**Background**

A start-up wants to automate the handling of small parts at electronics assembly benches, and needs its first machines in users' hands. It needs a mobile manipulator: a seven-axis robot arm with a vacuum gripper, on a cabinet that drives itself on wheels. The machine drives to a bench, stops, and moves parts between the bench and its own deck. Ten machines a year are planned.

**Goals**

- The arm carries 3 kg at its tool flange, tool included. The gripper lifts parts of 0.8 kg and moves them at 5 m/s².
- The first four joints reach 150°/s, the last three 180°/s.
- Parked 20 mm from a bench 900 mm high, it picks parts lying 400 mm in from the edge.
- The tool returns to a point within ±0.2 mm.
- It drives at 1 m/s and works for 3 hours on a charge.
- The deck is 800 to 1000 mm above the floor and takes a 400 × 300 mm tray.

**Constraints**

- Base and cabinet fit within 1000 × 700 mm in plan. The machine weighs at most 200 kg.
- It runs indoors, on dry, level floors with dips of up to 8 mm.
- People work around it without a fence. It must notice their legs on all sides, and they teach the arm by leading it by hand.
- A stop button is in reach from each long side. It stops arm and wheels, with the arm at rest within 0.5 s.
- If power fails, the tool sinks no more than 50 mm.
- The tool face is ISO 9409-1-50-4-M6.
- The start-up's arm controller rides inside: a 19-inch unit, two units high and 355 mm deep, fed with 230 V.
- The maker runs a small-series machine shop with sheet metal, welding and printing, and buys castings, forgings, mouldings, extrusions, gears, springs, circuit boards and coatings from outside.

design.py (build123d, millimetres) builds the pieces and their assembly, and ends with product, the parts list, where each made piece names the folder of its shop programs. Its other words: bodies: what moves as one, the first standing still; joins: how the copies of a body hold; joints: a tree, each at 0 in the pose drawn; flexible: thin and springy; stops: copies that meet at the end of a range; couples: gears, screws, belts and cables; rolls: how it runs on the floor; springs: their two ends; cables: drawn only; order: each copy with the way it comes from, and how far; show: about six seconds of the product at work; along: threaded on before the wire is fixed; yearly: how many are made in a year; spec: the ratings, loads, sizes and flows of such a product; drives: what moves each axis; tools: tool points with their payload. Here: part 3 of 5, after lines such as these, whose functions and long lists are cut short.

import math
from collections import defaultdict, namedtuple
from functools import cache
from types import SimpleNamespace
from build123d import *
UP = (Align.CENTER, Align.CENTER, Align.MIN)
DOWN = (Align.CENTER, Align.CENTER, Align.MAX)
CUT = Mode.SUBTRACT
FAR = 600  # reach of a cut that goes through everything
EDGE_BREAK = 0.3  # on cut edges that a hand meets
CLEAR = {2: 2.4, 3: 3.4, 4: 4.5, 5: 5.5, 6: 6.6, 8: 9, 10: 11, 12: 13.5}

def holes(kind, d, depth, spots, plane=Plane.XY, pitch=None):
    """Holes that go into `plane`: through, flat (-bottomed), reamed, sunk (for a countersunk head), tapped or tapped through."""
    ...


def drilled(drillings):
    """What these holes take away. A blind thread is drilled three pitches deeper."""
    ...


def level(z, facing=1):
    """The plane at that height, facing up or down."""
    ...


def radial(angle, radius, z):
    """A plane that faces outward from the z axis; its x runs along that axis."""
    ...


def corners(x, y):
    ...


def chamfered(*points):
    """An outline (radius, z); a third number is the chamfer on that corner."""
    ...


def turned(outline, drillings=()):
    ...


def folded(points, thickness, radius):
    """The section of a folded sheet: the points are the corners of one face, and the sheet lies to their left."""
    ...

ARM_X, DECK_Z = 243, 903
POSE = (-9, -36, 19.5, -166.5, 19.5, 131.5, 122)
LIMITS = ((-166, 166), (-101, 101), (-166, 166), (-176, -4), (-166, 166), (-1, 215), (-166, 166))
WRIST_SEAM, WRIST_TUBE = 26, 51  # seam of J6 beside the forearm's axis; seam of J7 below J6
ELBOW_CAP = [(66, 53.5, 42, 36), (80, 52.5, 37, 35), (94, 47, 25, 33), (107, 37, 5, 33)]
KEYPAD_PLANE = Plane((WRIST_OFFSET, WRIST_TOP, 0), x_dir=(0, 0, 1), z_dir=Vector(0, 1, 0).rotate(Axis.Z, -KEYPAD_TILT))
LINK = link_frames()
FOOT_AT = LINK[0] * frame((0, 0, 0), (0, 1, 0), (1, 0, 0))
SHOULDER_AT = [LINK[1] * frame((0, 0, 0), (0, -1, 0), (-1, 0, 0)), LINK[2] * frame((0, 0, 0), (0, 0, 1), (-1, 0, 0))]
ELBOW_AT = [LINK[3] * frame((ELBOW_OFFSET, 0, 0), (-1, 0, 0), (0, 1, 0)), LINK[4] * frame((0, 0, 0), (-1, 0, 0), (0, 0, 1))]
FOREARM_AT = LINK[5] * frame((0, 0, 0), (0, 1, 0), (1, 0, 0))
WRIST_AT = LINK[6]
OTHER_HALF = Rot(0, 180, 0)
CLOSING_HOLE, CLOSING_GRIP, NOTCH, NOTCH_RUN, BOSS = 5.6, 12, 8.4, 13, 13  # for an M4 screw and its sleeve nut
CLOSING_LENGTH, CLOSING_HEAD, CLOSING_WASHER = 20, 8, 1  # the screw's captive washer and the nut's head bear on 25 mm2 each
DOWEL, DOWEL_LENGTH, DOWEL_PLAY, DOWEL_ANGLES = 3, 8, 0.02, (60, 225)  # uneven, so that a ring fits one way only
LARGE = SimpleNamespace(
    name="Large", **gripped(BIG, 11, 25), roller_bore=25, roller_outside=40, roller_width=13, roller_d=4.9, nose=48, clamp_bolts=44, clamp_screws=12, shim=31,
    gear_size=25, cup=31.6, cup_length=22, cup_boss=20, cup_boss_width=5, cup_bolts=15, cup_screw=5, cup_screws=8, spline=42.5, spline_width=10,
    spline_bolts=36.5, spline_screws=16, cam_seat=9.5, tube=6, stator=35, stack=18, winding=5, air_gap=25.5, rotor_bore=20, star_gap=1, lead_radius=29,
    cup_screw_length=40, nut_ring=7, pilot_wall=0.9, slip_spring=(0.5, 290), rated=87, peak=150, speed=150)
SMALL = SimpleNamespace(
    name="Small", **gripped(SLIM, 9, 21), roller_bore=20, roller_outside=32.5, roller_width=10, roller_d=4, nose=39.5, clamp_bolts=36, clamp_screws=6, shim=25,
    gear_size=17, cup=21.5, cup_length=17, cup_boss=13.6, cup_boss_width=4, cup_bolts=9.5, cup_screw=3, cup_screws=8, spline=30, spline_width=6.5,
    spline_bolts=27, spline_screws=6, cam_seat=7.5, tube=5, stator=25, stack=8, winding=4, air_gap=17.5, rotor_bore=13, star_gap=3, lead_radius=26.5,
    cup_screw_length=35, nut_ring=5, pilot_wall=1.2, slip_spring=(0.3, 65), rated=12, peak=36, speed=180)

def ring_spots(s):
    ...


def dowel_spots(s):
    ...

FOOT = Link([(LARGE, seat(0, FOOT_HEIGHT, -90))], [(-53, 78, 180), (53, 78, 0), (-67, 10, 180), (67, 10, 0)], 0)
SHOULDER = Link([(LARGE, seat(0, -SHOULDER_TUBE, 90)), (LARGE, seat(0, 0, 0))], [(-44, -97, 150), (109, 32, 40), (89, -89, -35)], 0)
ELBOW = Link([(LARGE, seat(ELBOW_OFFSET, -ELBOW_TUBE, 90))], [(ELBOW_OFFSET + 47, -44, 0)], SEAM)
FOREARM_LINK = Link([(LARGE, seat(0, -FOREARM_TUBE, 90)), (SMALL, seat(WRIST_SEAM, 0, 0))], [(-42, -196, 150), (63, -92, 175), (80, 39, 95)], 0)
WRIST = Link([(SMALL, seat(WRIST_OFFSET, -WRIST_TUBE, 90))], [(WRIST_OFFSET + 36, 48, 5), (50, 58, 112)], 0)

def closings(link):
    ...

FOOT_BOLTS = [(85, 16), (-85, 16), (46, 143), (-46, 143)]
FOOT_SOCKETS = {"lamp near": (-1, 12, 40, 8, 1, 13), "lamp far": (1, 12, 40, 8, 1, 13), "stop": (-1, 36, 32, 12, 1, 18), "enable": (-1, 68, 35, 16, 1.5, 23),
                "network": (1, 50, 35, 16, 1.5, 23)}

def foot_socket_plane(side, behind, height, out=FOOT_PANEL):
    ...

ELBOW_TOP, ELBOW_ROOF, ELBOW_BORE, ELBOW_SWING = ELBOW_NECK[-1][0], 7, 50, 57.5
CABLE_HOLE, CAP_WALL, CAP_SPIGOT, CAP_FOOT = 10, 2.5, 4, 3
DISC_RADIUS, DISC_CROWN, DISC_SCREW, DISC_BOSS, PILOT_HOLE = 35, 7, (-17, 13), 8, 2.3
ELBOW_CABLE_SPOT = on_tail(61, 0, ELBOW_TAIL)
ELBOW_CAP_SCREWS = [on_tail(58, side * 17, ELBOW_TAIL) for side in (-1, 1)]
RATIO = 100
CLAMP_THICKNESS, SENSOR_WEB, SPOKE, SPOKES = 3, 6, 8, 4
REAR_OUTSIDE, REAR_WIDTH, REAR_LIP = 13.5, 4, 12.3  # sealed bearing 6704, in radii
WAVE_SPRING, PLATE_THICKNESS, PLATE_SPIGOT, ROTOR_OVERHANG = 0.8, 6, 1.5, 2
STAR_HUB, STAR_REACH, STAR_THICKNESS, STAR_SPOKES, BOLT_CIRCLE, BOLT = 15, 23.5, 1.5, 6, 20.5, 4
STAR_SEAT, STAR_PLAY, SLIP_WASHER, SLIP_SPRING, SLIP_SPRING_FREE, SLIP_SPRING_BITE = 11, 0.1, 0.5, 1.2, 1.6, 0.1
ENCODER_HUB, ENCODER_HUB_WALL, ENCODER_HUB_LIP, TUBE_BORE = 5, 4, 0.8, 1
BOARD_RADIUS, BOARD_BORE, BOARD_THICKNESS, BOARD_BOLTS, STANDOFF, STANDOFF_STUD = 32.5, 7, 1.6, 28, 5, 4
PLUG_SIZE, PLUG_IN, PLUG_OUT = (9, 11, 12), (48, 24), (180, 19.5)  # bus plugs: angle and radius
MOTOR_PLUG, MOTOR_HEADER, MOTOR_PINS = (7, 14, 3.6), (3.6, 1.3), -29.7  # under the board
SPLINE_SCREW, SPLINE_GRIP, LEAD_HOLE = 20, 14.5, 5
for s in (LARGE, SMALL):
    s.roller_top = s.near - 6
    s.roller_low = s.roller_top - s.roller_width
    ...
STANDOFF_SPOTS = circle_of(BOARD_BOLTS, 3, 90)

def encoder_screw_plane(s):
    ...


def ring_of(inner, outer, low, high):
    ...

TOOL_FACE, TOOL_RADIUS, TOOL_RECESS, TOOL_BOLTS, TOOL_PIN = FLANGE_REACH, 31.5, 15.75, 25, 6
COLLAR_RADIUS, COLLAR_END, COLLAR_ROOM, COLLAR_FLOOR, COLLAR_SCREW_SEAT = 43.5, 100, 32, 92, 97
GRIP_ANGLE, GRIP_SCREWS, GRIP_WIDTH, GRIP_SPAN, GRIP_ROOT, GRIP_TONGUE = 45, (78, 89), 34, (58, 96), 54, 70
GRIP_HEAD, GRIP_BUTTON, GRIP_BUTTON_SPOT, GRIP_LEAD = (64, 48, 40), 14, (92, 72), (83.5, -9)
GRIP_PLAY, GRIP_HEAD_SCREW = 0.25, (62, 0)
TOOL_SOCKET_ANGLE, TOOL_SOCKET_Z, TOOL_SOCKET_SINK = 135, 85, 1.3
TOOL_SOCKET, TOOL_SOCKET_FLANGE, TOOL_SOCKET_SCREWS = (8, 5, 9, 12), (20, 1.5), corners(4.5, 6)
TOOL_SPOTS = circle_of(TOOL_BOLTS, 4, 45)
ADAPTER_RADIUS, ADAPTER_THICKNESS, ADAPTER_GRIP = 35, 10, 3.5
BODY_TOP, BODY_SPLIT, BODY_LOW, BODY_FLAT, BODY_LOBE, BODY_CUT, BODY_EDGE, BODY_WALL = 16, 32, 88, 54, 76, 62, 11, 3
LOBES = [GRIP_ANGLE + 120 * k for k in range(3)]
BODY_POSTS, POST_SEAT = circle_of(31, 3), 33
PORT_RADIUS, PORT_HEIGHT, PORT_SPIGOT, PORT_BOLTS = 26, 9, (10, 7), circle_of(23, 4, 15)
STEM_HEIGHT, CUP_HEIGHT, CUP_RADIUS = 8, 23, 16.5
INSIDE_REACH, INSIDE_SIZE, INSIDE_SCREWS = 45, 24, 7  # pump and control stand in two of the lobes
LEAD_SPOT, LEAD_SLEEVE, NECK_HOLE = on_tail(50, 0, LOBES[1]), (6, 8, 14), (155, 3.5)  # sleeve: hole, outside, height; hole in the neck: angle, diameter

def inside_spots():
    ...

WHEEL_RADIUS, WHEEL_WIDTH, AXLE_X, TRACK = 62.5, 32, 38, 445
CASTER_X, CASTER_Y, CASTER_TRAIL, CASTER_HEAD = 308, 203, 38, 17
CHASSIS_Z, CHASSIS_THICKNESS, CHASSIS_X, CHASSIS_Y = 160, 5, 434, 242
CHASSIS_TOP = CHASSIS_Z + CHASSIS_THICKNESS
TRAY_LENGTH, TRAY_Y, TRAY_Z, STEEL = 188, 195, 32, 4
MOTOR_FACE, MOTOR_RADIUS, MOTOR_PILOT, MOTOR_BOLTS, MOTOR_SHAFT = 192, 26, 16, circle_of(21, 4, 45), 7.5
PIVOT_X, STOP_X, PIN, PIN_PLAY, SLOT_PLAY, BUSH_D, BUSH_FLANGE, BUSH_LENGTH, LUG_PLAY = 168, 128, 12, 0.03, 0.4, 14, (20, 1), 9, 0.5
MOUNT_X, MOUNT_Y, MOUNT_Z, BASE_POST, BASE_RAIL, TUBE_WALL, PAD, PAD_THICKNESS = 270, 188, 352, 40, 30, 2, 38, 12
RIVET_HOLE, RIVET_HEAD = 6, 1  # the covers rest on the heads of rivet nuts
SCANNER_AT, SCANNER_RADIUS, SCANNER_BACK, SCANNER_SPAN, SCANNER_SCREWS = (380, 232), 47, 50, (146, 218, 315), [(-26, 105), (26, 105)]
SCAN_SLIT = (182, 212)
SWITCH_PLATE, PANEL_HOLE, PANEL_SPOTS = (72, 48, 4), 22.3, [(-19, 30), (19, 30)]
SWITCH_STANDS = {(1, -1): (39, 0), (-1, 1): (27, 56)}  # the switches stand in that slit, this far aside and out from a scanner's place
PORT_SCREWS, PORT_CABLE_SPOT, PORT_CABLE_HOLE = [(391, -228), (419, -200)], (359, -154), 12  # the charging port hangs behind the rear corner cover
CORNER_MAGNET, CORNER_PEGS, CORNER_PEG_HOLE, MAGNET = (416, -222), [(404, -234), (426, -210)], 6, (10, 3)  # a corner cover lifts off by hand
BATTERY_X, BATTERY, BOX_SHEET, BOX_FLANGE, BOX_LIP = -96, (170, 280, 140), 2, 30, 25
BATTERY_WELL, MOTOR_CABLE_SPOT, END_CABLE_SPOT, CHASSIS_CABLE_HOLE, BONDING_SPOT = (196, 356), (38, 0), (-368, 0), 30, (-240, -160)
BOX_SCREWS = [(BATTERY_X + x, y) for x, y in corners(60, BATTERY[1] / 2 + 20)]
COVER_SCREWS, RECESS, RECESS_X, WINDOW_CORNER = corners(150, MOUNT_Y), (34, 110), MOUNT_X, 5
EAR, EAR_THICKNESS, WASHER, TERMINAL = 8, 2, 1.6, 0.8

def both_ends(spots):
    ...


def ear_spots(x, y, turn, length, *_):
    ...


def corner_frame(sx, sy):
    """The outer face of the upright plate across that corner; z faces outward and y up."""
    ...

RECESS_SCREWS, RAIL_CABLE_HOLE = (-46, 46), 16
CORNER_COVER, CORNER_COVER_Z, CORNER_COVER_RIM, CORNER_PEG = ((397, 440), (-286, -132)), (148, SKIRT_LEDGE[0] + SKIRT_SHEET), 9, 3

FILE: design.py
def make_corner_cover():
    ((x0, x1), (y0, y1)), (low, high) = CORNER_COVER, CORNER_COVER_Z
    (magnet, magnet_height), rim, front = MAGNET, x1 - CORNER_COVER_RIM, SWITCH_STANDS[-1, 1][1] + 1
    with BuildPart() as cover:
        for wall, mode in ((0, Mode.ADD), (CAP_WALL, CUT)):
            with BuildPart(mode=mode):
                with BuildSketch(Plane.XY.offset(low)):
                    Polygon((x0, y0 + wall), (x1 - wall, y0 + wall), (x1 - wall, y1), (x0, y1), align=None)
                    fillet(vertices().sort_by_distance((x1, y0))[0], 36 - wall)
                extrude(amount=high - low - wall)
                fillet([e for e in faces().sort_by(Axis.Z)[-1].edges() if e.center().X > x0 + 0.1 and e.center().Y < y1 - 0.1], CORNER_COVER_RIM - 1 - wall)
        with BuildPart(mode=CUT):  # the roof ends in front of the switches
            with Locations((rim, y1, low)):
                Box(FAR, FAR, FAR, align=(Align.MAX, Align.MAX, Align.MIN))
            split(bisect_by=corner_frame(1, -1).offset(front), keep=Keep.BOTTOM)
        with Locations((*CORNER_MAGNET, CHASSIS_TOP)):
            Cylinder(magnet / 2 + 2, high - CHASSIS_TOP - 1, align=UP)
            Cylinder(magnet / 2 + 0.1, magnet_height, align=UP, mode=CUT)
        with Locations(*[(x, y, CHASSIS_TOP) for x, y in CORNER_PEGS]):
            Cylinder(CORNER_PEG_HOLE / 2 + 1.5, high - CHASSIS_TOP - 1, align=UP)
            add(turned(chamfered((0, 0), (CORNER_PEG_HOLE / 2 - 0.25, 0), (CORNER_PEG_HOLE / 2 - 0.25, -CORNER_PEG, 0.5), (0, -CORNER_PEG))))
    return cover.part


BOX_TOP = TRAY_Z + STEEL + BATTERY[2] + BOX_SHEET
BATTERY_PLUG_SCREWS, BATTERY_LEADS = [(BATTERY_X, y) for y in (10, 29)], [(BATTERY_X + x, 54) for x in (-9, 9)]


def make_battery_box():
    x, y, low, top = BATTERY[0] / 2 + 0.5, BATTERY[1] / 2 + 0.5, TRAY_Z + STEEL, BOX_TOP - BOX_SHEET
    hat = folded([(-y - BOX_FLANGE, low), (-y, low), (-y, top), (y, top), (y, low), (y + BOX_FLANGE, low)], BOX_SHEET, BOX_SHEET)
    lips = folded([(-x, top - BOX_LIP), (-x, top), (x, top), (x, top - BOX_LIP)], BOX_SHEET, BOX_SHEET)
    with BuildPart() as box:
        extrude(Plane.YZ.offset(BATTERY_X) * hat, x - BOX_SHEET, both=True)
        extrude(Pos(BATTERY_X, 0) * (Plane.XZ * lips), y - 10, both=True)
        add(drilled(holes("through", CLEAR[4], BOX_SHEET, BOX_SCREWS, level(low + BOX_SHEET)) + holes("through", 12, BOX_SHEET, BATTERY_LEADS, level(BOX_TOP))
                    + holes("through", CLEAR[3], BOX_SHEET, BATTERY_PLUG_SCREWS, level(BOX_TOP))), mode=CUT)
    return box.part


# bought parts of the base
def make_disc_magnet():
    d, height = MAGNET
    return turned(chamfered((0, height), (d / 2, height, 0.2), (d / 2, 0, 0.2), (0, 0)))


def make_battery():
    with BuildPart() as pack:
        Box(*BATTERY, align=UP)
        fillet(edges(), 4)
        with Locations((0, 35, BATTERY[2])):
            Box(50, 70, 20, mode=CUT)  # the leads leave here
    return pack.part


def make_battery_plug():
    with BuildPart() as plug:
        with Locations((0, -2, 0)):
            Box(36, 80, 16, align=UP)
        fillet(edges().filter_by(Axis.Y), 3)
        with Locations(*[(side * 18, y, 8) for side in (-1, 1) for y in range(14, 36, 5)]):
            Box(2, 2, 16, mode=CUT)
        with Locations(*[(0, y, 16) for x, y in BATTERY_PLUG_SCREWS]):
            Hole(CLEAR[3] / 2)
    return plug.part


def make_rivet_nut():
    r = RIVET_HOLE / 2
    return turned(chamfered((2.35, RIVET_HEAD), (4.5, RIVET_HEAD, 0.2), (4.5, 0), (r, 0), (r, -10, 0.4), (2, -10), (2, -5.5), (2.35, -5.2)))


def make_pivot_bush():
    flange, thickness = BUSH_FLANGE
    bore, end = PIN / 2 + 0.02, thickness - BUSH_LENGTH
    return turned(chamfered((bore, thickness, 0.3), (flange / 2, thickness), (flange / 2, 0), (BUSH_D / 2 + 0.04, 0), (BUSH_D / 2 + 0.04, end, 0.5), (bore, end)))


def make_ring_terminal():
    with BuildPart() as terminal:
        with BuildSketch():
            Circle(4.25)
            Rectangle(9, 4, align=(Align.MIN, Align.CENTER))
            Circle(2.15, mode=CUT)
        extrude(amount=TERMINAL)
        with Locations(Location((7.8, 0, 2.5), (0, 90, 0))):
            Cylinder(2.45, 10.5, align=UP)
    return terminal.part


def make_gear_motor():
    """Its face lies on z = 0, and the shaft points to +z."""
    r = MOTOR_RADIUS
    return turned(chamfered((MOTOR_SHAFT + 0.1, 3), (MOTOR_PILOT, 3, 0.5), (MOTOR_PILOT, 0), (r, 0, 0.5), (r, -60), (r - 2, -60), (r - 2, -63), (r, -63), (r, -145), (r - 5, -145), (r - 5, -165, 2),
                            (0, -165), (0, -20), (MOTOR_SHAFT + 0.1, -20)), holes("flat", 5, 10, MOTOR_BOLTS))


WHEEL_SEAT = (TRACK - WHEEL_WIDTH) / 2 - MOTOR_FACE  # from the motor's face to the wheel
SHAFT_END = WHEEL_SEAT + WHEEL_WIDTH - 4.5
WHEEL_KEY = 5  # DIN 6885: an h9 key in a JS9 keyway; both flanks bear, since the drive reverses


def make_motor_shaft():
    end = SHAFT_END
    with BuildPart() as shaft:
        add(turned(chamfered((0, end), (MOTOR_SHAFT - 0.01, end, 0.5), (MOTOR_SHAFT - 0.01, WHEEL_SEAT), (10, WHEEL_SEAT), (10, 3.2), (MOTOR_SHAFT, 3.2), (MOTOR_SHAFT, -19.8), (0, -19.8)),
                   holes("flat", 6, 14, [(0, 0)], level(end))))
        with Locations((MOTOR_SHAFT, 0, WHEEL_SEAT + 3)):
            Box(4, WHEEL_KEY, 20, align=UP)  # parallel key, DIN 6885
    return shaft.part


def make_wheel_centre():
    w, r = WHEEL_WIDTH, WHEEL_RADIUS - 12
    with BuildPart() as wheel:
        add(turned([(MOTOR_SHAFT, 0), (26, 0), (28, 8), (r - 4, 8), (r - 4, 0), (r, 0), (r, w), (r - 4, w), (r - 4, w - 8), (28, w - 8), (26, w - 4), (MOTOR_SHAFT, w - 4)]))
        with Locations((MOTOR_SHAFT, 0, 0)):
            Box(4.6, WHEEL_KEY, w, align=UP, mode=CUT)
    return wheel.part


def make_tyre(depth, edge):
    with BuildPart() as tyre:
        add(ring_of(WHEEL_RADIUS - depth, WHEEL_RADIUS, 0, WHEEL_WIDTH))
        fillet(edges().filter_by(GeomType.CIRCLE).group_by(SortBy.RADIUS)[-1], edge)
    return tyre.part


def make_caster_head():
    return turned(chamfered((6, 0), (28, 0, 1), (28, -CASTER_HEAD), (20, -CASTER_HEAD), (20, -CASTER_HEAD - 3), (22, -CASTER_HEAD - 3), (22, -CASTER_HEAD - 6), (0, -CASTER_HEAD - 6), (0, -16), (6, -16)))


def make_caster_fork():
    """It swivels about z at the underside of the chassis, and the wheel trails toward +x."""
    crown, axle, inside = -CASTER_HEAD - 0.1, WHEEL_RADIUS - CHASSIS_Z, WHEEL_WIDTH / 2 + 1
    with BuildPart() as fork:
        add(turned(chamfered((20.1, crown), (30, crown, 2), (30, crown - 13), (0, crown - 13), (0, crown - 6), (22.1, crown - 6), (22.1, crown - 2.8), (20.1, crown - 2.8))))
        for side in (-1, 1):
            with BuildSketch(Plane.XZ.offset(side * inside)):
                Polygon((-22, crown - 7), (22, crown - 7), (CASTER_TRAIL + 19, axle + 10), (CASTER_TRAIL - 15, axle - 15), (-22, crown - 45), align=None)
                with Locations((CASTER_TRAIL, axle)):
                    Circle(22)
            extrude(amount=5, dir=(0, -side, 0))
        with Locations(Location((CASTER_TRAIL, 0, axle), (90, 0, 0))):
            Cylinder(6, 2 * inside + 13)
    return fork.part


def make_caster_wheel():
    w, r = WHEEL_WIDTH, WHEEL_RADIUS - 13
    return turned([(6.05, -0.9), (14, -0.9), (r - 6, 1.5), (r - 5, 0), (r, 0), (r, w), (r - 5, w), (r - 6, w - 1.5), (14, w + 0.9), (6.05, w + 0.9)])


def make_scanner_body():
    """In the frame of its corner plate."""
    low, middle, top = (z - CHASSIS_TOP for z in SCANNER_SPAN)
    with BuildPart() as body:
        with BuildSketch(Plane.XZ.offset(-middle)):
            with Locations((0, SCANNER_BACK)):
                Circle(SCANNER_RADIUS)
            Rectangle(2 * SCANNER_RADIUS - 8, SCANNER_BACK - 18, align=(Align.CENTER, Align.MIN))
        extrude(amount=middle - top)
        add(drilled(holes("flat", 5, 8, [(x, -y) for x, y in SCANNER_SCREWS], level(0, -1))), mode=CUT)
    return body.part


def make_scanner_head():
    (low, middle, top), (window_low, window_top) = SCANNER_SPAN, SCAN_SLIT
    r = SCANNER_RADIUS
    return turned(chamfered((0, middle), (r - 12, middle), (r - 12, window_top), (r - 6, window_low), (r - 5, window_low), (r - 2, low + 14), (r - 2, low + 7), (r + 1, low + 6),
                            (r + 1, low, 2), (0, low)))


def make_case(length, width, height, fins=False):
    """A bought electronic unit on two ears, with a row of sockets on top."""
    with BuildPart() as case:
        Box(length, width, height, align=UP)
        fillet(edges().filter_by(Axis.Z), 4)
        with BuildSketch():
            RectangleRounded(length + 4 * EAR, 2.5 * EAR, 3)
            with Locations((length / 2 + EAR, 0), (-length / 2 - EAR, 0)):
                Circle(CLEAR[4] / 2, mode=CUT)
        extrude(amount=EAR_THICKNESS)
        with Locations((0, width / 4, height)):
            with GridLocations(12, 0, int(length // 12) - 1, 1):
                Box(7 if fins else 3, width / 3, 8 if fins else 2, mode=CUT)
        with Locations((0, -width / 4, height)):
            Box(0.7 * length, 12, 6, align=UP)
    return case.part


def make_panel_button(radius, height, depth=26):
    """A knob or button on an M22 barrel; the panel's face is z = 0."""
    with BuildPart() as button:
        add(turned(chamfered((0, height), (radius - 2, height, 1), (radius - 2, 3), (radius, 3), (radius, 0), (11, 0), (11, -depth), (0, -depth))))
        if height > 10:
            with PolarLocations(radius - 1, 8):
                Cylinder(4, 2 * height, align=UP, mode=CUT)
    return button.part


def make_socket(thread, radius, height, depth):
    """A round socket, plug, lamp or sensor on a threaded barrel."""
    return turned(chamfered((0, height - 1), (radius - 2, height - 1), (radius - 2, height), (radius, height, 0.5), (radius, 0), (thread / 2, 0), (thread / 2, -depth), (0, -depth)))


def make_nut(thread, flats, height):
    with BuildPart() as nut:
        with BuildSketch():
            RegularPolygon(flats / 2, 6, major_radius=False)
            Circle(thread / 2, mode=CUT)
        extrude(amount=height)
    return nut.part


def make_block(size, spots, bore, depth=None):
    """A plain bought block on z = 0 with holes for its screws."""
    with BuildPart() as block:
        with BuildSketch():
            RectangleRounded(size[0], size[1], min(size[:2]) / 6)
        extrude(amount=size[2])
        if spots:
            with Locations(*spots):
                Cylinder(bore / 2, depth or size[2], align=UP, mode=CUT)
    return block.part


def make_interface_panel():
    with BuildPart() as panel:
        add(make_block((*RECESS, 3), [(0, y) for y in RECESS_SCREWS], CLEAR[4]))
        with Locations((0, 26), (0, 0)):
            Cylinder(11.5, 8, align=UP)
        with Locations((0, -26)):
            Cylinder(5, 60, align=UP)  # antenna
    return panel.part


# ---------------------------------------------------------------- cabinet
CLAD_X, CLAD_Y, CLAD_SPAN, CLAD_SHEET, CLAD_CORNER, CLAD_SEAM = 440, 298, (215, 816), 2, 44, 387
CLAD_SLOT, CLAD_SLOT_AT, ISOLATOR_AT = (26, 4), (-268, 234), (250, 266)  # the isolator is on the far ledge
TRAY_SHEET, TRAY_FLANGE, TRAY_SIDE, TRAY_END = 4, 32, 380, 200  # floor and ledge: thickness, flange, half lengths of the flanges
PROFILE, DECK_THICKNESS, POST_X, POST_Y = 40, 10, 374, 218
FLOOR_TOP, POST_TOP = MOUNT_Z + TRAY_SHEET, DECK_Z - DECK_THICKNESS
LEDGE_TOP = POST_TOP - 2 * PROFILE
RAIL_Z, SHELF_RAIL_Z, FLOOR_RAIL_Z = (POST_TOP - PROFILE / 2, LEDGE_TOP + PROFILE / 2), 560, FLOOR_TOP + PROFILE / 2
CROSS_X, SHELF_SHEET, SHELF_X = (-319, -215, 215, 319), 4, 345
SLOT_MOUTH, SLOT_LIP, SLOT_WIDTH, SLOT_DEPTH, CORE_BORE, FRAME_THREAD = 8.2, 4.3, 20, 12.2, 6.8, 16  # 40 series profile, slot 8
UPPER_ROW, LOWER_ROW = 800, 371
UPPER_SCREWS, LOWER_SCREWS, END_SCREWS, LATCH_SCREWS, HANDLE_SCREWS = (-341, -108, 49, 207, 364), (-108, 364), (-180, 180), (-374, -365), (-40, 40)
BAND_SHEET, BAND_SPAN, BAND_SEAM, BAND_SCREWS, BAND_END_SCREW = 2, (-318, 349), -322, (-303, 339), -334
STOP_AT, STOP_LEAD_SPOT, LEDGE_SCREWS, SHELF_SCREWS = (412, 254), (267, -266), corners(200, POST_Y), corners(300, POST_Y)
DECK_SCREWS, DECK_GROOVE, DECK_PITCH = corners(CROSS_X[2], 150) + corners(CROSS_X[3], 110)[::3], (3, 1), 40
ARM_CABLE_SPOT, ARM_CABLE_HOLE, SHELF_CABLE_SPOT, SHELF_CABLE_HOLE, EARTH_SPOT = (285, 0), 24, (320, 60), 30, (228, -120)
DISH_AT, DISH_RADIUS, DISH_HEIGHT, MARKER_AT, STUD_AT = (-9, 0), 42, 9, (-376, -20), (90, 110)
MARKER_ARMS, MARKER_HEIGHT = [(185, 58), (20, 52), (110, 46), (305, 40)], 12  # angle and length
# bought equipment: (x, y, turn, length, width, height)
FLOOR_UNITS = {"Cabinet battery": (-110, 0, 90, 260, 170, 175), "Inverter": (110, 0, 90, 290, 180, 90), "Cabinet charger": (365, -60, 90, 130, 70, 40)}
SHELF_UNITS = {"Arm controller": (70, 0, 0, 451, 355, 89), "Cabinet computer": (-270, -85, 90, 120, 115, 50)}
FAN_AT, FAN, FAN_SCREWS = (-270, 100), (92, 25), corners(41.25, 41.25)
GRILLE_ROWS, GRILLE_SLOT, GUARD_BAR, GUARD_SHEET = range(-36, 37, 9), 6, 1.6, 1
POST_SPOTS, HANDLE = corners(POST_X, POST_Y), (110, 110, 8)


def slot_outline():
    """One T-slot; its mouth is at y = 0, and it goes in toward -y."""
    half = [(SLOT_MOUTH / 2, 0), (SLOT_MOUTH / 2, -SLOT_LIP), (SLOT_WIDTH / 2, -SLOT_LIP), (SLOT_WIDTH / 2, -SLOT_LIP - 2.2), (4, -SLOT_DEPTH)]
    return Face(Wire.make_polygon(half[::-1] + [(-x, y) for x, y in half]))


@cache
def profile_section(cells=1, post=False):
    """The extrusion: 40 wide and 40 or 80 high, or the post with one round corner."""
    h, centres = PROFILE / 2, [PROFILE * (k - (cells - 1) / 2) for k in range(cells)]
    with BuildSketch() as section:
        Rectangle(PROFILE, cells * PROFILE)
        if post:
            fillet(vertices().sort_by_distance((h, h))[0], h - 0.5)
        fillet(vertices().filter_by(lambda v: abs(v.X) == h and abs(v.Y) == cells * h), 3)
        slots = [Pos(0, -cells * h) * Rot(0, 0, 180), *[Pos(-h, y) * Rot(0, 0, 90) for y in centres]]
        slots += [] if post else [Pos(0, cells * h), *[Pos(h, y) * Rot(0, 0, -90) for y in centres]]
        add([at * slot_outline() for at in slots], mode=CUT)
        with Locations(*corners(h - 5, cells * h - 5)[post:]):
            RectangleRounded(5.5, 5.5, 1, mode=CUT)
        with Locations(*[(0, y) for y in centres]):
            Circle(CORE_BORE / 2, mode=CUT)
        if cells > 1:
            Polygon((-17.5, -7), (-11, -7), (-5, -12), (5, -12), (11, -7), (17.5, -7), (17.5, 7), (11, 7), (5, 12), (-5, 12), (-11, 7), (-17.5, 7), align=None, mode=CUT)
        if post:
            with BuildSketch(mode=CUT):
                Polygon((7.8, -7.5), (17.5, -7.5), (17.5, 17.5), (-7.5, 17.5), (-7.5, 7.8), (7.8, 7.8), align=None)
                fillet(vertices().sort_by_distance((h, h))[0], h - 3)
    return section.sketch


def bolted_through(spots, face):
    """Holes for M8 screws that pass through a profile into the core of another."""
    return holes("flat", 14.5, SLOT_DEPTH, spots, face) + holes("through", CLEAR[8], PROFILE - SLOT_DEPTH, spots, face.offset(-SLOT_DEPTH))


def cores(cells, length):
    centres = [(0, PROFILE * (k - (cells - 1) / 2)) for k in range(cells)]
    return holes("flat", 8, FRAME_THREAD, centres, level(length)) + holes("flat", 8, FRAME_THREAD, centres, level(0, -1))


RAIL_LENGTH, CROSS_LENGTH, POST_LENGTH = 2 * POST_X - PROFILE, 2 * POST_Y - PROFILE, POST_TOP - FLOOR_TOP
POST_BOLTS = [z - FLOOR_TOP for z in (*RAIL_Z, SHELF_RAIL_Z, FLOOR_RAIL_Z)]
# cells, whether it is a post, length and cross holes of each sawn profile, which lies along z
PROFILES = {"Cabinet post left": (1, True, POST_LENGTH, bolted_through([(0, z) for z in POST_BOLTS], Plane.YZ.offset(PROFILE / 2))),
            "Cabinet post right": (1, True, POST_LENGTH, bolted_through([(z, 0) for z in POST_BOLTS], Plane.ZX.offset(PROFILE / 2))),
            "Cabinet long rail": (2, False, RAIL_LENGTH, bolted_through([(y, RAIL_LENGTH / 2 + x) for x in CROSS_X for y in (-20, 20)], Plane.YZ.offset(PROFILE / 2))),
            "Cabinet cross rail": (2, False, CROSS_LENGTH, []), "Shelf rail": (1, False, RAIL_LENGTH, [])}


def make_profile(name):
    cells, post, length, drillings = PROFILES[name]
    with BuildPart() as bar:
        extrude(profile_section(cells, post), length)
        for hole in drilled(cores(cells, length) + drillings):
            add(hole, mode=CUT)
    return bar.part


def cabinet_tray(face, way, cutouts, drillings):
    """A sheet with four flanges for the cladding; `face` is the height of its outer face, and the flanges point up or down by `way`."""
    x, y, bend = CLAD_X - CLAD_SHEET, CLAD_Y - CLAD_SHEET, 2 * TRAY_SHEET
    section = lambda half: folded([(-half, face + way * TRAY_FLANGE), (-half, face), (half, face), (half, face + way * TRAY_FLANGE)][::way], TRAY_SHEET, TRAY_SHEET)
    with BuildPart() as tray:
        with BuildSketch(Plane.XY.offset(face)):
            RectangleRounded(2 * (x - bend), 2 * (y - bend), CLAD_CORNER - bend)
        extrude(amount=way * TRAY_SHEET)
        extrude(Plane.YZ * section(y), TRAY_SIDE, both=True)
        extrude(Plane.XZ * section(x), TRAY_END, both=True)
        extrude(Plane.XY.offset(face) * cutouts, 2 * TRAY_SHEET, both=True, mode=CUT)
        for hole in drilled(drillings):
            add(hole, mode=CUT)
    return tray.part


def side_face(turn, out=0):
    """The outer face of the trays' flanges toward -y, turned about z; x is level and y is the height."""
    reach = (CLAD_Y if turn % 180 == 0 else CLAD_X) - CLAD_SHEET + out
    return Plane(Rot(0, 0, turn) * Plane.XZ.offset(reach).location)


def flange_holes(row, sides, ends):
    return [hole for turn in (0, 90, 180, 270) for hole in holes("tapped through", 4, TRAY_SHEET, [(x, row) for x in (ends if turn % 180 else sides)], side_face(turn))]


def floor_holes():
    spots = [spot for unit in FLOOR_UNITS.values() for spot in ear_spots(*unit)] + [EARTH_SPOT]
    return flange_holes(LOWER_ROW, LOWER_SCREWS + LATCH_SCREWS, END_SCREWS + HANDLE_SCREWS) + holes("tapped through", 4, TRAY_SHEET, spots, level(FLOOR_TOP))


def make_cabinet_floor(tapped=True):
    with BuildSketch() as cutouts:
        with Locations(*corners(MOUNT_X, MOUNT_Y)):
            Circle(CLEAR[10] / 2)
        with Locations(*POST_SPOTS):
            Circle(CLEAR[8] / 2)
        with Locations(*SHELF_SCREWS):
            Circle(CLEAR[5] / 2)
        with Locations((RECESS_X, 0)):
            RectangleRounded(RECESS[0] + 20, RECESS[1] + 20, 10)
        with Locations((-300, 0)):
            with GridLocations(24, 0, 4, 1):
                SlotOverall(200, 10, rotation=90)  # air comes in here
    return cabinet_tray(MOUNT_Z, 1, cutouts.sketch, floor_holes() if tapped else [])


def ledge_holes():
    return flange_holes(UPPER_ROW, UPPER_SCREWS, END_SCREWS) + holes("tapped through", 12, TRAY_SHEET, [STOP_LEAD_SPOT], level(LEDGE_TOP), 1.5)


def make_cabinet_ledge(tapped=True):
    with BuildSketch() as cutouts:
        RectangleRounded(2 * CROSS_X[-1] - PROFILE, CROSS_LENGTH - 10, 15)
        for x, y in POST_SPOTS:
            with BuildSketch():
                with Locations((x, y)):
                    Rectangle(PROFILE + 0.8, PROFILE + 0.8)
                fillet(vertices().sort_by_distance((2 * x, 2 * y))[0], PROFILE / 2 - 0.5)
        with Locations(*both_ends([STOP_AT]), ISOLATOR_AT):
            Circle(PANEL_HOLE / 2)
        with Locations(*LEDGE_SCREWS):
            Circle(CLEAR[5] / 2)
    return cabinet_tray(LEDGE_TOP, -1, cutouts.sketch, ledge_holes() if tapped else [])


SHELF_Z, SHELF_WINDOW = SHELF_RAIL_Z + PROFILE / 2, (360, 270)  # air passes under the arm controller


def shelf_holes():
    spots = [spot for unit in SHELF_UNITS.values() for spot in ear_spots(*unit)] + [(FAN_AT[0] + x, FAN_AT[1] + y) for x, y in FAN_SCREWS]
    return holes("tapped through", 4, SHELF_SHEET, spots, level(SHELF_Z + SHELF_SHEET))


def make_shelf(tapped=True):
    with BuildPart() as shelf:
        with BuildSketch(Plane.XY.offset(SHELF_Z)):
            RectangleRounded(2 * SHELF_X, 2 * POST_Y + PROFILE, 6)
            with Locations(*SHELF_SCREWS):
                Circle(CLEAR[5] / 2, mode=CUT)
            for row in GRILLE_ROWS:
                with Locations((FAN_AT[0], FAN_AT[1] + row)):
                    SlotOverall(2 * round(math.sqrt((FAN[0] / 2 - 2) ** 2 - row ** 2)), GRILLE_SLOT, mode=CUT)
            with Locations(SHELF_CABLE_SPOT):
                Circle(SHELF_CABLE_HOLE / 2, mode=CUT)
            with Locations(SHELF_UNITS["Arm controller"][:2]):
                RectangleRounded(*SHELF_WINDOW, 30, mode=CUT)
        extrude(amount=SHELF_SHEET)
        if tapped:
            add(drilled(shelf_holes()), mode=CUT)
    return shelf.part


DECK_SIZE, DECK_CORNER = (2 * POST_X + PROFILE, 2 * POST_Y + PROFILE), PROFILE / 2 - 0.5
DECK_GROOVES = [DECK_PITCH * (k + 0.5) for k in range(-9, 4)]
ARM_BOLTS = [(ARM_X + behind, y) for y, behind in FOOT_BOLTS]


def deck_holes():
    top = level(DECK_Z)
    return (holes("through", CLEAR[8], DECK_THICKNESS, POST_SPOTS, top) + holes("sunk", 18, 9, POST_SPOTS, top) + holes("through", CLEAR[5], DECK_THICKNESS, DECK_SCREWS, top)
            + holes("sunk", 11.2, 5.6, DECK_SCREWS, top) + holes("tapped through", 8, DECK_THICKNESS, ARM_BOLTS, top) + holes("through", ARM_CABLE_HOLE, DECK_THICKNESS, [ARM_CABLE_SPOT], top)
            + holes("tapped through", 4, DECK_THICKNESS, [DISH_AT, MARKER_AT, STUD_AT], top))


def make_deck():
    with BuildPart() as deck:
        with BuildSketch(Plane.XY.offset(POST_TOP)):
            RectangleRounded(*DECK_SIZE, DECK_CORNER)
        extrude(amount=DECK_THICKNESS)
        chamfer(edges().filter_by(Plane.XY), EDGE_BREAK)
        with Locations(*[(x, 0, DECK_Z) for x in DECK_GROOVES]):
            Box(DECK_GROOVE[0], FAR, DECK_GROOVE[1], align=DOWN, mode=CUT)
        with BuildSketch(Plane.XZ):
            with Locations(*[(x, DECK_Z - EDGE_BREAK / 2) for x in DECK_GROOVES]):
                Trapezoid(DECK_GROOVE[0] + 2 * EDGE_BREAK, EDGE_BREAK, 45, rotation=180)
        extrude(amount=FAR / 2, both=True, mode=CUT)
        for hole in drilled(deck_holes()):
            add(hole, mode=CUT)
    return deck.part


def make_side_panel():
    low, high = CLAD_SPAN
    with BuildPart() as panel:
        with BuildSketch(side_face(0)):
            with Locations((0, (low + high) / 2)):
                Rectangle(2 * CLAD_SEAM, high - low)
            with Locations(*[(x, UPPER_ROW) for x in UPPER_SCREWS], *[(x, LOWER_ROW) for x in LOWER_SCREWS + LATCH_SCREWS]):
                Circle(2.5, mode=CUT)
            with Locations(CLAD_SLOT_AT):
                SlotOverall(*CLAD_SLOT, mode=CUT)
        extrude(amount=CLAD_SHEET)
    return panel.part

def make_end_panel():
    (low, high), x, y = CLAD_SPAN, CLAD_X - CLAD_SHEET, CLAD_Y - CLAD_SHEET
    section = folded([(-CLAD_SEAM - 1, -y), (-x, -y), (-x, y), (-CLAD_SEAM - 1, y)], CLAD_SHEET, CLAD_CORNER)
    with BuildPart() as panel:
        extrude(Plane.XY.offset(low) * section, high - low, dir=(0, 0, 1))
        with BuildSketch(side_face(270)):
            with Locations(*[(u, row) for u in END_SCREWS for row in (UPPER_ROW, LOWER_ROW)], *[(u, LOWER_ROW) for u in HANDLE_SCREWS]):
                Circle(2.5)
            with Locations((0, UPPER_ROW - 80)):
                with GridLocations(0, 14, 1, 5):
                    SlotOverall(180, 5)  # air leaves here
        extrude(amount=CLAD_SHEET, mode=CUT)
    return panel.part


BAND_FACE = Plane.XZ.offset(POST_Y + PROFILE / 2)
BAND_Z, END_BAND_X = (LEDGE_TOP + 0.5, DECK_Z - 1), POST_X + PROFILE / 2 + 0.5


def make_side_band():
    with BuildPart() as band:
        with BuildSketch(BAND_FACE):
            with Locations((sum(BAND_SPAN) / 2, sum(BAND_Z) / 2)):
                Rectangle(BAND_SPAN[1] - BAND_SPAN[0], BAND_Z[1] - BAND_Z[0])
            with Locations(*[(x, z) for x in BAND_SCREWS for z in RAIL_Z]):
                Circle(CLEAR[5] / 2, mode=CUT)
        extrude(amount=BAND_SHEET)
    return band.part


def make_end_band():
    x, y = END_BAND_X, POST_Y + PROFILE / 2
    section = folded([(BAND_SEAM, -y), (-x, -y), (-x, y), (BAND_SEAM, y)], BAND_SHEET, DECK_CORNER)
    with BuildPart() as band:
        extrude(Plane.XY.offset(BAND_Z[0]) * section, BAND_Z[1] - BAND_Z[0], dir=(0, 0, 1))
        with BuildSketch(Plane.XZ):
            with Locations((BAND_END_SCREW, RAIL_Z[1])):
                Circle(CLEAR[5] / 2)
        extrude(amount=FAR, both=True, mode=CUT)
    return band.part


def dish_outline():
    return chamfered((CLEAR[4] / 2, 3), (DISH_RADIUS - 8, 3), (DISH_RADIUS - 3, DISH_HEIGHT), (DISH_RADIUS, DISH_HEIGHT, 0.5), (DISH_RADIUS, 0, 0.5), (CLEAR[4] / 2, 0))


def make_parts_dish():
    return turned(dish_outline())


def make_tracking_marker():
    with BuildPart() as marker:
        Cylinder(9, MARKER_HEIGHT, align=UP)
        for angle, length in MARKER_ARMS:
            with Locations(Rot(0, 0, angle) * Pos(0, 0, MARKER_HEIGHT - 3)):
                Box(length + 3, 8, 6, align=(Align.MIN, Align.CENTER, Align.MAX))
                with Locations((length, 0, 0)):
                    Cylinder(1.4, 6, align=UP)
        Hole(CLEAR[4] / 2)
    return marker.part


def make_marker_ball():
    with BuildPart() as ball:
        with Locations((0, 0, 5)):
            Sphere(5.5)
        split(bisect_by=Plane.XY)
        Cylinder(1.5, 6.5, align=UP, mode=CUT)
    return ball.part


# what lines the holes for cables: bushes (hole, length) and grommets (hole, bore, panel)
BUSHES = {"Lead bush": (LEAD_HOLE, PLATE_THICKNESS), "Elbow bush": (CABLE_HOLE, ELBOW_ROOF), "Deck bush": (ARM_CABLE_HOLE, DECK_THICKNESS)}
GROMMETS = {"Battery grommet": (12, 8, BOX_SHEET), "Rail grommet": (RAIL_CABLE_HOLE, 12, TUBE_WALL), "Chassis grommet": (CHASSIS_CABLE_HOLE, 24, CHASSIS_THICKNESS),
            "Shelf grommet": (SHELF_CABLE_HOLE, 24, SHELF_SHEET), "Port grommet": (PORT_CABLE_HOLE, 8, CHASSIS_THICKNESS)}


def make_bush(hole, length):
    r, bore = hole / 2 - 0.05, hole / 2 - 0.6
    return turned(chamfered((bore, 1, 0.3), (r + 0.8, 1), (r + 0.8, 0), (r, 0), (r, -length, 0.3), (bore, -length)))


def make_grommet(hole, bore, panel):
    r, rim, low = hole / 2, hole / 2 + 2.5, -panel - 2
    lip = rim if panel <= 3 else r + 1  # for thick plate it is pushed in from one side
    return turned(chamfered((bore / 2, 2, 0.4), (rim, 2, 0.8), (rim, 0), (r, 0), (r, -panel), (lip, -panel), (lip, low, 0.8), (bore / 2, low, 0.4)))


def make_cable_gland():
    with BuildPart() as gland:
        add(turned(chamfered((3.05, 22), (6, 22), (8.4, 17), (8.4, 5.5), (6, 5.5), (6, -8), (3.05, -8))))
        add(make_nut(12, 15, 3.5))
    return gland.part


def make_slot_nut():
    """It lies in a slot whose mouth is at z = 0, along x."""
    with BuildPart() as nut:
        with BuildSketch(Plane.YZ):
            half = [(3.9, -2), (3.9, -SLOT_LIP), (6.8, -SLOT_LIP), (6.8, -7.5), (3.9, -10.5)]
            Polygon(*half[::-1], *[(-y, z) for y, z in half], align=None)
        extrude(amount=7, both=True)
        Hole(2.5)
    return nut.part


def make_stop_collar():
    return turned(chamfered((0, 17), (9, 17), (9, 12), (14, 12, 1), (14, 0), (11, 0), (11, -30), (0, -30)))


def make_stop_mushroom():
    with BuildPart() as knob:
        with Locations((0, 0, 17)):
            Cylinder(15, 19, align=UP)
        fillet(edges().sort_by(Axis.Z)[-1], 4)
    return knob.part


def make_latch():
    """A flat draw latch across the seam; the first of its screws is the origin."""
    span = LATCH_SCREWS[1] - LATCH_SCREWS[0]
    with BuildPart() as latch:
        with BuildSketch():
            with Locations((span / 2, 0)):
                RectangleRounded(span + 16, 10, 2)
            with Locations((0, 0), (span, 0)):
                Circle(CLEAR[4] / 2, mode=CUT)
        extrude(amount=2)
        with Locations((-23, 0, 0.3)):
            Box(34, 8, 4, align=UP)
        with Locations(*[(x, 0, 0.3) for x in (-36, -26, -6.5, span + 6.5)]):
            Box(3.5, 22, 6, align=UP)
    return latch.part


def make_fan():
    side, height = FAN
    with BuildPart() as fan:
        add(make_block((side, side, height), FAN_SCREWS, CLEAR[4]))
        Cylinder(side / 2 - 3, height, align=UP, mode=CUT)
        Cylinder(17, height, align=UP)
        with Locations((0, 0, height / 2)):
            with PolarLocations(29, 7):
                Box(30, 18, 1.5, rotation=(35, 0, 0))
    return fan.part


def make_fan_guard():
    with BuildPart() as guard:
        with BuildSketch():
            for radius in range(FAN[0] // 2 - 2, 5, -7):
                Circle(radius)
                Circle(radius - GUARD_BAR, mode=CUT)
            with PolarLocations(0, 2, start_angle=45, angular_range=180):
                Rectangle(math.dist(FAN_SCREWS[0], FAN_SCREWS[2]), 2 * GUARD_BAR)
            with Locations(*FAN_SCREWS):
                Circle(4)
                Circle(CLEAR[4] / 2, mode=CUT)
        extrude(amount=GUARD_SHEET)
    return guard.part


# ---------------------------------------------------------------- screws
HEADS = {"ISO4762": {2: (3.8, 2, 1.5), 3: (5.5, 3, 2.5), 4: (7, 4, 3), 5: (8.5, 5, 4), 6: (10, 6, 5), 8: (13, 8, 6), 10: (16, 10, 8), 12: (18, 12, 10)},
         "ISO7380": {3: (5.7, 1.65, 2), 4: (7.6, 2.2, 2.5), 5: (9.5, 2.75, 3), 6: (10.5, 3.3, 4), 8: (14, 4.4, 5)},
         "ISO10642": {5: (11.2, 3.1, 3), 8: (17.9, 4.96, 5)}, "TAPPING": {2.9: (5.5, 2.4, 2)}}


def make_screw(standard, d, length):
    across, high, key = HEADS[standard][d]
    r, tip = across / 2, [(d / 2, -length + 0.12 * d), (0.38 * d, -length), (0, -length)]
    head = {"ISO4762": [(0, high), (r - high / 10, high), (r, 0.9 * high), (r, 0), (d / 2, 0)], "ISO10642": [(0, 0), (r, 0), (d / 2, -high)]}.get(
        standard, [(0, high), (0.42 * r, high), (0.72 * r, 0.72 * high), (0.91 * r, 0.4 * high), (r, 0.15 * high), (r, 0), (d / 2, 0)])
    with BuildPart() as screw:
        add(turned(head + tip))
        with BuildSketch(Plane.XY.offset(head[0][1])):
            RegularPolygon(key / 2, 6, major_radius=False)
        extrude(amount=-0.55 * high, mode=CUT)
    return screw.part


def make_set_screw():
    with BuildPart() as screw:
        add(turned(chamfered((0, 0), (1.5, 0), (1.5, -ENCODER_HUB_WALL, 0.35), (0, -ENCODER_HUB_WALL))))
        with BuildSketch():
            RegularPolygon(0.75, 6, major_radius=False)
        extrude(amount=-1.5, mode=CUT)
    return screw.part


def make_closing_screw():
    """Cap screw with its captive washer, which bears on z = 0."""
    with BuildPart() as screw:
        with Locations((0, 0, CLOSING_WASHER)):
            add(make_screw("ISO4762", 4, CLOSING_LENGTH))
        Cylinder(CLOSING_HEAD / 2, CLOSING_WASHER, align=UP)
    return screw.part


SLEEVE_LENGTH = 15


def make_sleeve_nut():
    with BuildPart() as nut:
        add(turned(chamfered((0, 4), (CLOSING_HEAD / 2, 4, 0.4), (CLOSING_HEAD / 2, 0), (2.77, 0), (2.77, -SLEEVE_LENGTH, 0.3), (2, -SLEEVE_LENGTH), (2, -2), (0, -2))))
        with BuildSketch(Plane.XY.offset(4)):
            RegularPolygon(1.5, 6, major_radius=False)
        extrude(amount=-2.2, mode=CUT)
    return nut.part


# ---------------------------------------------------------------- where every copy stands, and the order of assembly
places, bodies, joins, groups = defaultdict(list), {"base": []}, [], []
joints, couples, drives = [], [], []
HOME, FLIP, ABOUT = Location(), Rot(180, 0, 0), Rot(0, 0, 180)
ABOVE, BELOW = Vector(0, 0, 1), Vector(0, 0, -1)
LINKS = ["base", *[f"link {k}" for k in range(1, 8)]]
DOWELLED_HOUSINGS, DOWELLED_OUTPUTS = (4, 5), (4, 5, 6, 7)  # the rings that are screwed to a flange


def listed(vector):
    return [round(v, 4) for v in vector]


def ahead(at):
    return at.z_axis.direction


def one(name, at=HOME, body="base"):
    """Places a copy, and gives its name."""
    places[name].append(at)
    bodies.setdefault(body, []).append(f"{name}-{len(places[name])}")
    return bodies[body][-1]


def joined(copy, other, how):
    joins.append([copy, other, how])
    return copy


def put(copies, way=None, travel=0):
    return {"put": copies if isinstance(copies, list) else [copies], **({"from": listed(way), "travel": travel} if travel else {})}


def aside(name, steps):
    """A group that is built on the bench first."""
    groups.append({"group": name, "steps": steps})
    return "@" + name


def screwed(name, at, spots, body="base", z=0, facing=1, travel=None):
    """Screws whose heads bear at that height in the frame, and look up or down it."""
    copies = [one(name, at * Pos(x, y, z) * (HOME if facing > 0 else FLIP), body) for x, y in spots]
    return put(copies, ahead(at) * facing, travel or int(name.split("x")[-1]) + 40)


def bushed(name, at, wall, body="base"):
    return put(joined(one(name, at, body), wall, "snap" if name in GROMMETS else "glue"), ahead(at), 20)


def earthed(at):
    """A ring terminal under a screw of its own."""
    return [put(one("Ring terminal", at), ABOVE, 200), screwed("Cap screw M4x6", at, [(0, 0)], z=TERMINAL)]


def drive(k, s, case, out):
    """The cartridge of joint k: `case` is the frame of its housing and `out` that of its output."""
    fixed, moving, spinning, slipping, front = LINKS[k - 1], LINKS[k], f"J{k} rotor", f"J{k} brake star", ahead(case)
    own = lambda name, body, at=None: one(f"{s.name} {name}", at or (out if body == moving else case), body)
    lifted = lambda z: case * Pos(0, 0, z)
    bearing = lambda name, z: [one(f"{name} outer ring", lifted(z), fixed), joined(one(f"{name} inner ring", lifted(z), spinning), shaft, "press")]
    shaft, housing, hub, sensor = own("rotor shaft", spinning), own("motor housing", fixed), own("output hub", moving), own("torque sensor", moving)
    stator, rotor = joined(own("stator", fixed), housing, "glue"), joined(own("rotor", spinning), shaft, "glue")
    cam, cup, gear_housing = joined(own("wave generator", spinning), shaft, "glue"), own("flexspline", moving), own("gear housing", fixed)
    clutch = [one("Brake washer", lifted(s.star_top), spinning), one("Brake star", lifted(s.star_top - STAR_THICKNESS), slipping),
              one("Brake washer", lifted(s.slip_spring_top), spinning), own("brake spring", spinning, lifted(s.slip_spring_top - SLIP_SPRING)),
              joined(one("Circlip", lifted(s.circlip_low), spinning), shaft, "snap")]
    tube, brake = joined(own("cable tube", moving), hub, "glue"), case * Pos(BOLT_CIRCLE, 0, s.plate_back)
    plate, board = own("bearing plate", fixed), one("Joint board", lifted(s.board) * FLIP, fixed)
    encoder_hub, set_screw = own("encoder hub", moving, case), case * encoder_screw_plane(s).location
    # Only a plug's header is soldered. The plug pulls off it, and gets its pins once the cable is through the shaft; both are one piece
    plugs = [joined(one("Bus plug", plug_at(s, case, plug), fixed), board, "solder") for plug in (PLUG_IN, PLUG_OUT)]
    electronics = aside(f"J{k} board", [put(board), put(joined(one("Motor plug", case * Pos(MOTOR_PINS, 0, s.board), fixed), board, "solder"), front, 20)])
    armature = aside(f"J{k} armature", [put(shaft), put(rotor, -front, 60), *[put(piece, -front, 30) for piece in clutch],
                                        put(joined(own("shaft seal", spinning, lifted(s.shaft_end)), shaft, "press"), -front, 20)])
    output = aside(f"J{k} output", [put(hub), put([own("roller bearing outer ring", fixed), own("roller bearing inner ring", moving)], front, 30),
                                    put(own("friction shim", moving, out * Pos(0, 0, s.cup_face)), -front, 30),
                                    put(cup, -front, 30), put(joined(own("nut ring", moving), cup, "glue"), -front, 40)])
    # one set screw frees the output's encoder, and then the board comes off
    encoder = aside(f"J{k} encoder", [put(encoder_hub), put(joined(own("output encoder ring", moving), encoder_hub, "glue"), front, 20)])
    steps = [put(housing), put([stator, own("windings", fixed)], -front, 60), put(bearing("Rotor bearing", s.front_bearing), -front, 60),
             put(joined(one("Retaining ring", lifted(s.retainer_low), fixed), housing, "snap"), -front, 60), put(armature, -front, 80),
             put(bearing("Rear bearing", s.plate_face - REAR_WIDTH), -front, 30), put(one("Wave spring", lifted(s.plate_face - REAR_WIDTH - WAVE_SPRING), fixed), -front, 30),
             put(plate, -front, 30), screwed("Cap screw M3x12", case, s.plate_spots, fixed, s.plate_back, -1),
             bushed("Lead bush", case * Pos(-s.lead_radius, 0, s.plate_back) * FLIP, plate, fixed),
             put([one("Brake magnet", brake, fixed), one("Brake bolt", brake, fixed)], -front, 30),
             put(joined(one("Rotor encoder ring", lifted(s.shaft_end), spinning), shaft, "glue"), -front, 30),
             put(cam, front, 30), put(own("circular spline", fixed), front, 30), put(gear_housing, front, 50),
             screwed(f"Cap screw M3x{SPLINE_SCREW}", case, s.spline_spots, fixed, s.motor_face + SPLINE_GRIP), put(output, front, 60), put(tube, front, 140),
             put(own("clamp ring", fixed), front, 30), screwed("Button screw M3x8", case, s.clamp_spots, fixed, s.roller_top + CLAMP_THICKNESS),
             put([own("shim", moving), own("friction shim", moving, out * Pos(0, 0, s.hub_top))], front, 30), put(sensor, front, 30), screwed(f"Cap screw M{s.cup_screw}x{s.cup_screw_length}", out, s.cup_spots, moving, s.web),
             put(joined(own("strain gauges", moving), sensor, "glue"), front, 30), put(joined(own("cable grip", moving, out * Pos(0, 0, s.web)), sensor, "press"), front, 30),
             screwed("Standoff", case, STANDOFF_SPOTS, fixed, s.plate_back, -1, 30), put(electronics, -front, 30),
             screwed("Cap screw M3x5", case, STANDOFF_SPOTS, fixed, s.board - BOARD_THICKNESS, -1),
             put(encoder, -front, 30), put(one("Set screw", set_screw, moving), ahead(set_screw), 10), put(plugs, -front, 30)]
    for dowelled, at, ring, body in ((DOWELLED_HOUSINGS, case * FLIP, gear_housing, fixed), (DOWELLED_OUTPUTS, out, sensor, moving)):
        if k in dowelled:
            steps.append(put([joined(one("Ring dowel", at * Pos(x, y, s.far - DOWEL_LENGTH / 2), body), ring, "press") for x, y in dowel_spots(s)], ahead(at), 100))
    hinge = {"type": "hinge", "on": fixed, "at": listed(case.position), "axis": listed(ahead(LINK[k]))}
    joints.append({"name": f"J{k}", "moves": moving, "range": [end - POSE[k - 1] for end in LIMITS[k - 1]], **hinge})
    joints.append({"name": spinning, "moves": spinning, **hinge})
    joints.append({"name": slipping, "moves": slipping, **hinge, "on": spinning, "holds_by": [clutch[2], clutch[1]]})
    couples.append({"follows": spinning, "drive": f"J{k}", "ratio": -RATIO, "between": [cam, cup], "unit": True})
    drives.append({"joint": f"J{k}", "by": [stator, rotor], "rated": s.rated, "peak": s.peak, "speed": s.speed, "brake": True})
    return aside(f"J{k} drive", steps)


def plug_at(s, case, plug):
    angle, radius = plug
    return case * Rot(0, 0, angle) * Pos(radius, 0, s.board - BOARD_THICKNESS) * FLIP


def housing_in(at, link, number):
    return at * link.seats[number][1] * Rot(90, 0, 0)


def output_in(at, link, number):
    return at * link.seats[number][1] * Rot(-90, 0, 0)


# size, frame of the housing and frame of the output of each drive
DRIVES = [(LARGE, housing_in(FOOT_AT, FOOT, 0), output_in(SHOULDER_AT[0], SHOULDER, 0)),
          (LARGE, housing_in(SHOULDER_AT[0], SHOULDER, 1), output_in(SHOULDER_AT[1], SHOULDER, 1)),
          (LARGE, housing_in(SHOULDER_AT[1], SHOULDER, 0), output_in(ELBOW_AT[0], ELBOW, 0)),
          (LARGE, ELBOW_AT[0] * FLIP, ELBOW_AT[1]),
          (SMALL, housing_in(ELBOW_AT[1], ELBOW, 0), output_in(FOREARM_AT, FOREARM_LINK, 0)),
          (SMALL, housing_in(FOREARM_AT, FOREARM_LINK, 1), WRIST_AT * Pos(0, 0, -WRIST_SEAM)),
          (SMALL, housing_in(WRIST_AT, WRIST, 0), LINK[7] * Pos(0, 0, WRIST_TUBE))]
GRIPPER_AT, GRIP_AT, KEYPAD_AT = LINK[7] * Pos(0, 0, TOOL_FACE), LINK[7] * Rot(0, 0, GRIP_ANGLE), WRIST_AT * KEYPAD_PLANE.location
TOOL_SOCKET_AT = LINK[7] * radial(TOOL_SOCKET_ANGLE, COLLAR_RADIUS - TOOL_SOCKET_SINK, TOOL_SOCKET_Z).location
FOOT_SOCKET_AT = {name: FOOT_AT * OTHER_HALF * foot_socket_plane(*socket[:3]).location for name, socket in FOOT_SOCKETS.items()}
INSIDE_AT = [GRIPPER_AT * Rot(0, 0, lobe) * Pos(INSIDE_REACH, 0, BODY_LOW - BODY_WALL) * FLIP for lobe in LOBES[:2]]


def closed(link, at, body, near_seats=60):
    """The sleeve nuts and screws that draw two shells together."""
    spots = ((closings(link)[:2 * len(link.seats)], near_seats), (closings(link)[2 * len(link.seats):], 60))
    return [screwed(name, at, some, body, facing * CLOSING_GRIP, facing, travel) for name, facing in (("Sleeve nut", -1), ("Closing screw", 1)) for some, travel in spots if some]


def elbow_cap(at, body):
    shell = next(copy for copy in bodies[body] if copy.startswith("Elbow shell"))
    return [bushed("Elbow bush", at * Pos(*ELBOW_CABLE_SPOT, ELBOW_TOP), shell, body), put(one("Elbow cap", at, body), ahead(at), 50),
            screwed("Cap screw M3x10", at, ELBOW_CAP_SCREWS, body, ELBOW_TOP + CAP_FOOT),
            put(one("Elbow disc", at * Pos(0, 0, ELBOW_CAP[-1][0]), body), ahead(at), 20), screwed("Tapping screw", at, [DISC_SCREW], body, ELBOW_CAP[-1][0] + 2, 1, 20)]


def gripper():
    at, body, down = GRIPPER_AT, LINKS[7], ahead(GRIPPER_AT)
    housing, nipple = one("Gripper housing", at, body), one("Cup nipple", at * Pos(0, 0, BODY_LOW + PORT_HEIGHT), body)
    barb, pump, hose = one("Hose nipple", at * Pos(0, 0, BODY_LOW - PORT_SPIGOT[1]) * FLIP, body), one("Vacuum pump", INSIDE_AT[0], body), one("Hose", at * Rot(0, 0, LOBES[0]), body)
    joins.extend([hose, end, "press"] for end in (barb, pump))
    port = aside("vacuum port", [put(one("Port plate", at * Pos(0, 0, BODY_LOW), body)), put(barb, -down, 20)])
    case = aside("gripper", [put(housing), put(port, down, 40), screwed("Cap screw M4x10", at, PORT_BOLTS, body, BODY_LOW - BODY_WALL, -1, 70),
                             put([pump, one("Gripper control", INSIDE_AT[1], body)], -down, 80), screwed("Cap screw M3x8", at, inside_spots(), body, BODY_LOW),
                             {"put": [hose], "in_place": "threaded"},  # it is bent and pushed onto both barbs
                             put(one("Gripper lid", at, body), -down, 30),
                             put(joined(one("Lead sleeve", at * Pos(*LEAD_SPOT, BODY_TOP) * FLIP, body), "Gripper lid-1", "snap"), -down, 20)])
    steps = [put(joined(one("Dowel pin", at * Pos(0, TOOL_BOLTS, -6), body), "Tool flange-1", "press"), down, 20), put(one("Gripper adapter", at, body), down, 20),
             screwed("Cap screw M6x12", at, TOOL_SPOTS, body, ADAPTER_GRIP), put(case, down, 20), screwed("Cap screw M4x30", at, BODY_POSTS, body, POST_SEAT + 2, 1, 100)]
    for lobe in LOBES:
        bumper = one("Gripper bumper", at * Rot(0, 0, lobe - LOBES[0]), body)
        steps.append(put(joined(bumper, housing, "glue"), ahead(at * radial(lobe, 0, 0).location), 10))
    return steps + [put(nipple, down, 20), put(joined(one("Suction cup", at * Pos(0, 0, BODY_LOW + PORT_HEIGHT + STEM_HEIGHT), body), nipple, "snap"), down, 20)]


def hand():
    """Link 7 on its drive."""
    body, down = LINKS[7], ahead(LINK[7])
    root, head, out = one("Guiding grip", GRIP_AT, body), one("Grip head", GRIP_AT, body), GRIP_AT.x_axis.direction
    buttons = [GRIP_AT * Pos(GRIP_BUTTON_SPOT[0], side * GRIP_HEAD[1] / 2, GRIP_BUTTON_SPOT[1]) * Rot(-90 * side, 0, 0) for side in (-1, 1)]
    return [put(one("Tool flange", LINK[7], body), down, 40), screwed("Cap screw M3x30", LINK[7], ring_spots(SMALL), body, COLLAR_SCREW_SEAT),
            put(one("Tool socket", TOOL_SOCKET_AT, body), ahead(TOOL_SOCKET_AT), 20),
            screwed("Cap screw M2x6", TOOL_SOCKET_AT, TOOL_SOCKET_SCREWS, body, TOOL_SOCKET_FLANGE[1]), put(root, out, 20),
            screwed("Cap screw M4x12", GRIP_AT * radial(0, COLLAR_RADIUS + 5, 0).location, [(z, 0) for z in GRIP_SCREWS], body), put(head, out, 30),
            screwed("Tapping screw", GRIP_AT, [GRIP_HEAD_SCREW], body, (sum(GRIP_SPAN) - GRIP_HEAD[2]) / 2, -1, 15),
            *[put(joined(one("Grip button", at, body), head, "glue"), ahead(at), 15) for at in buttons]]
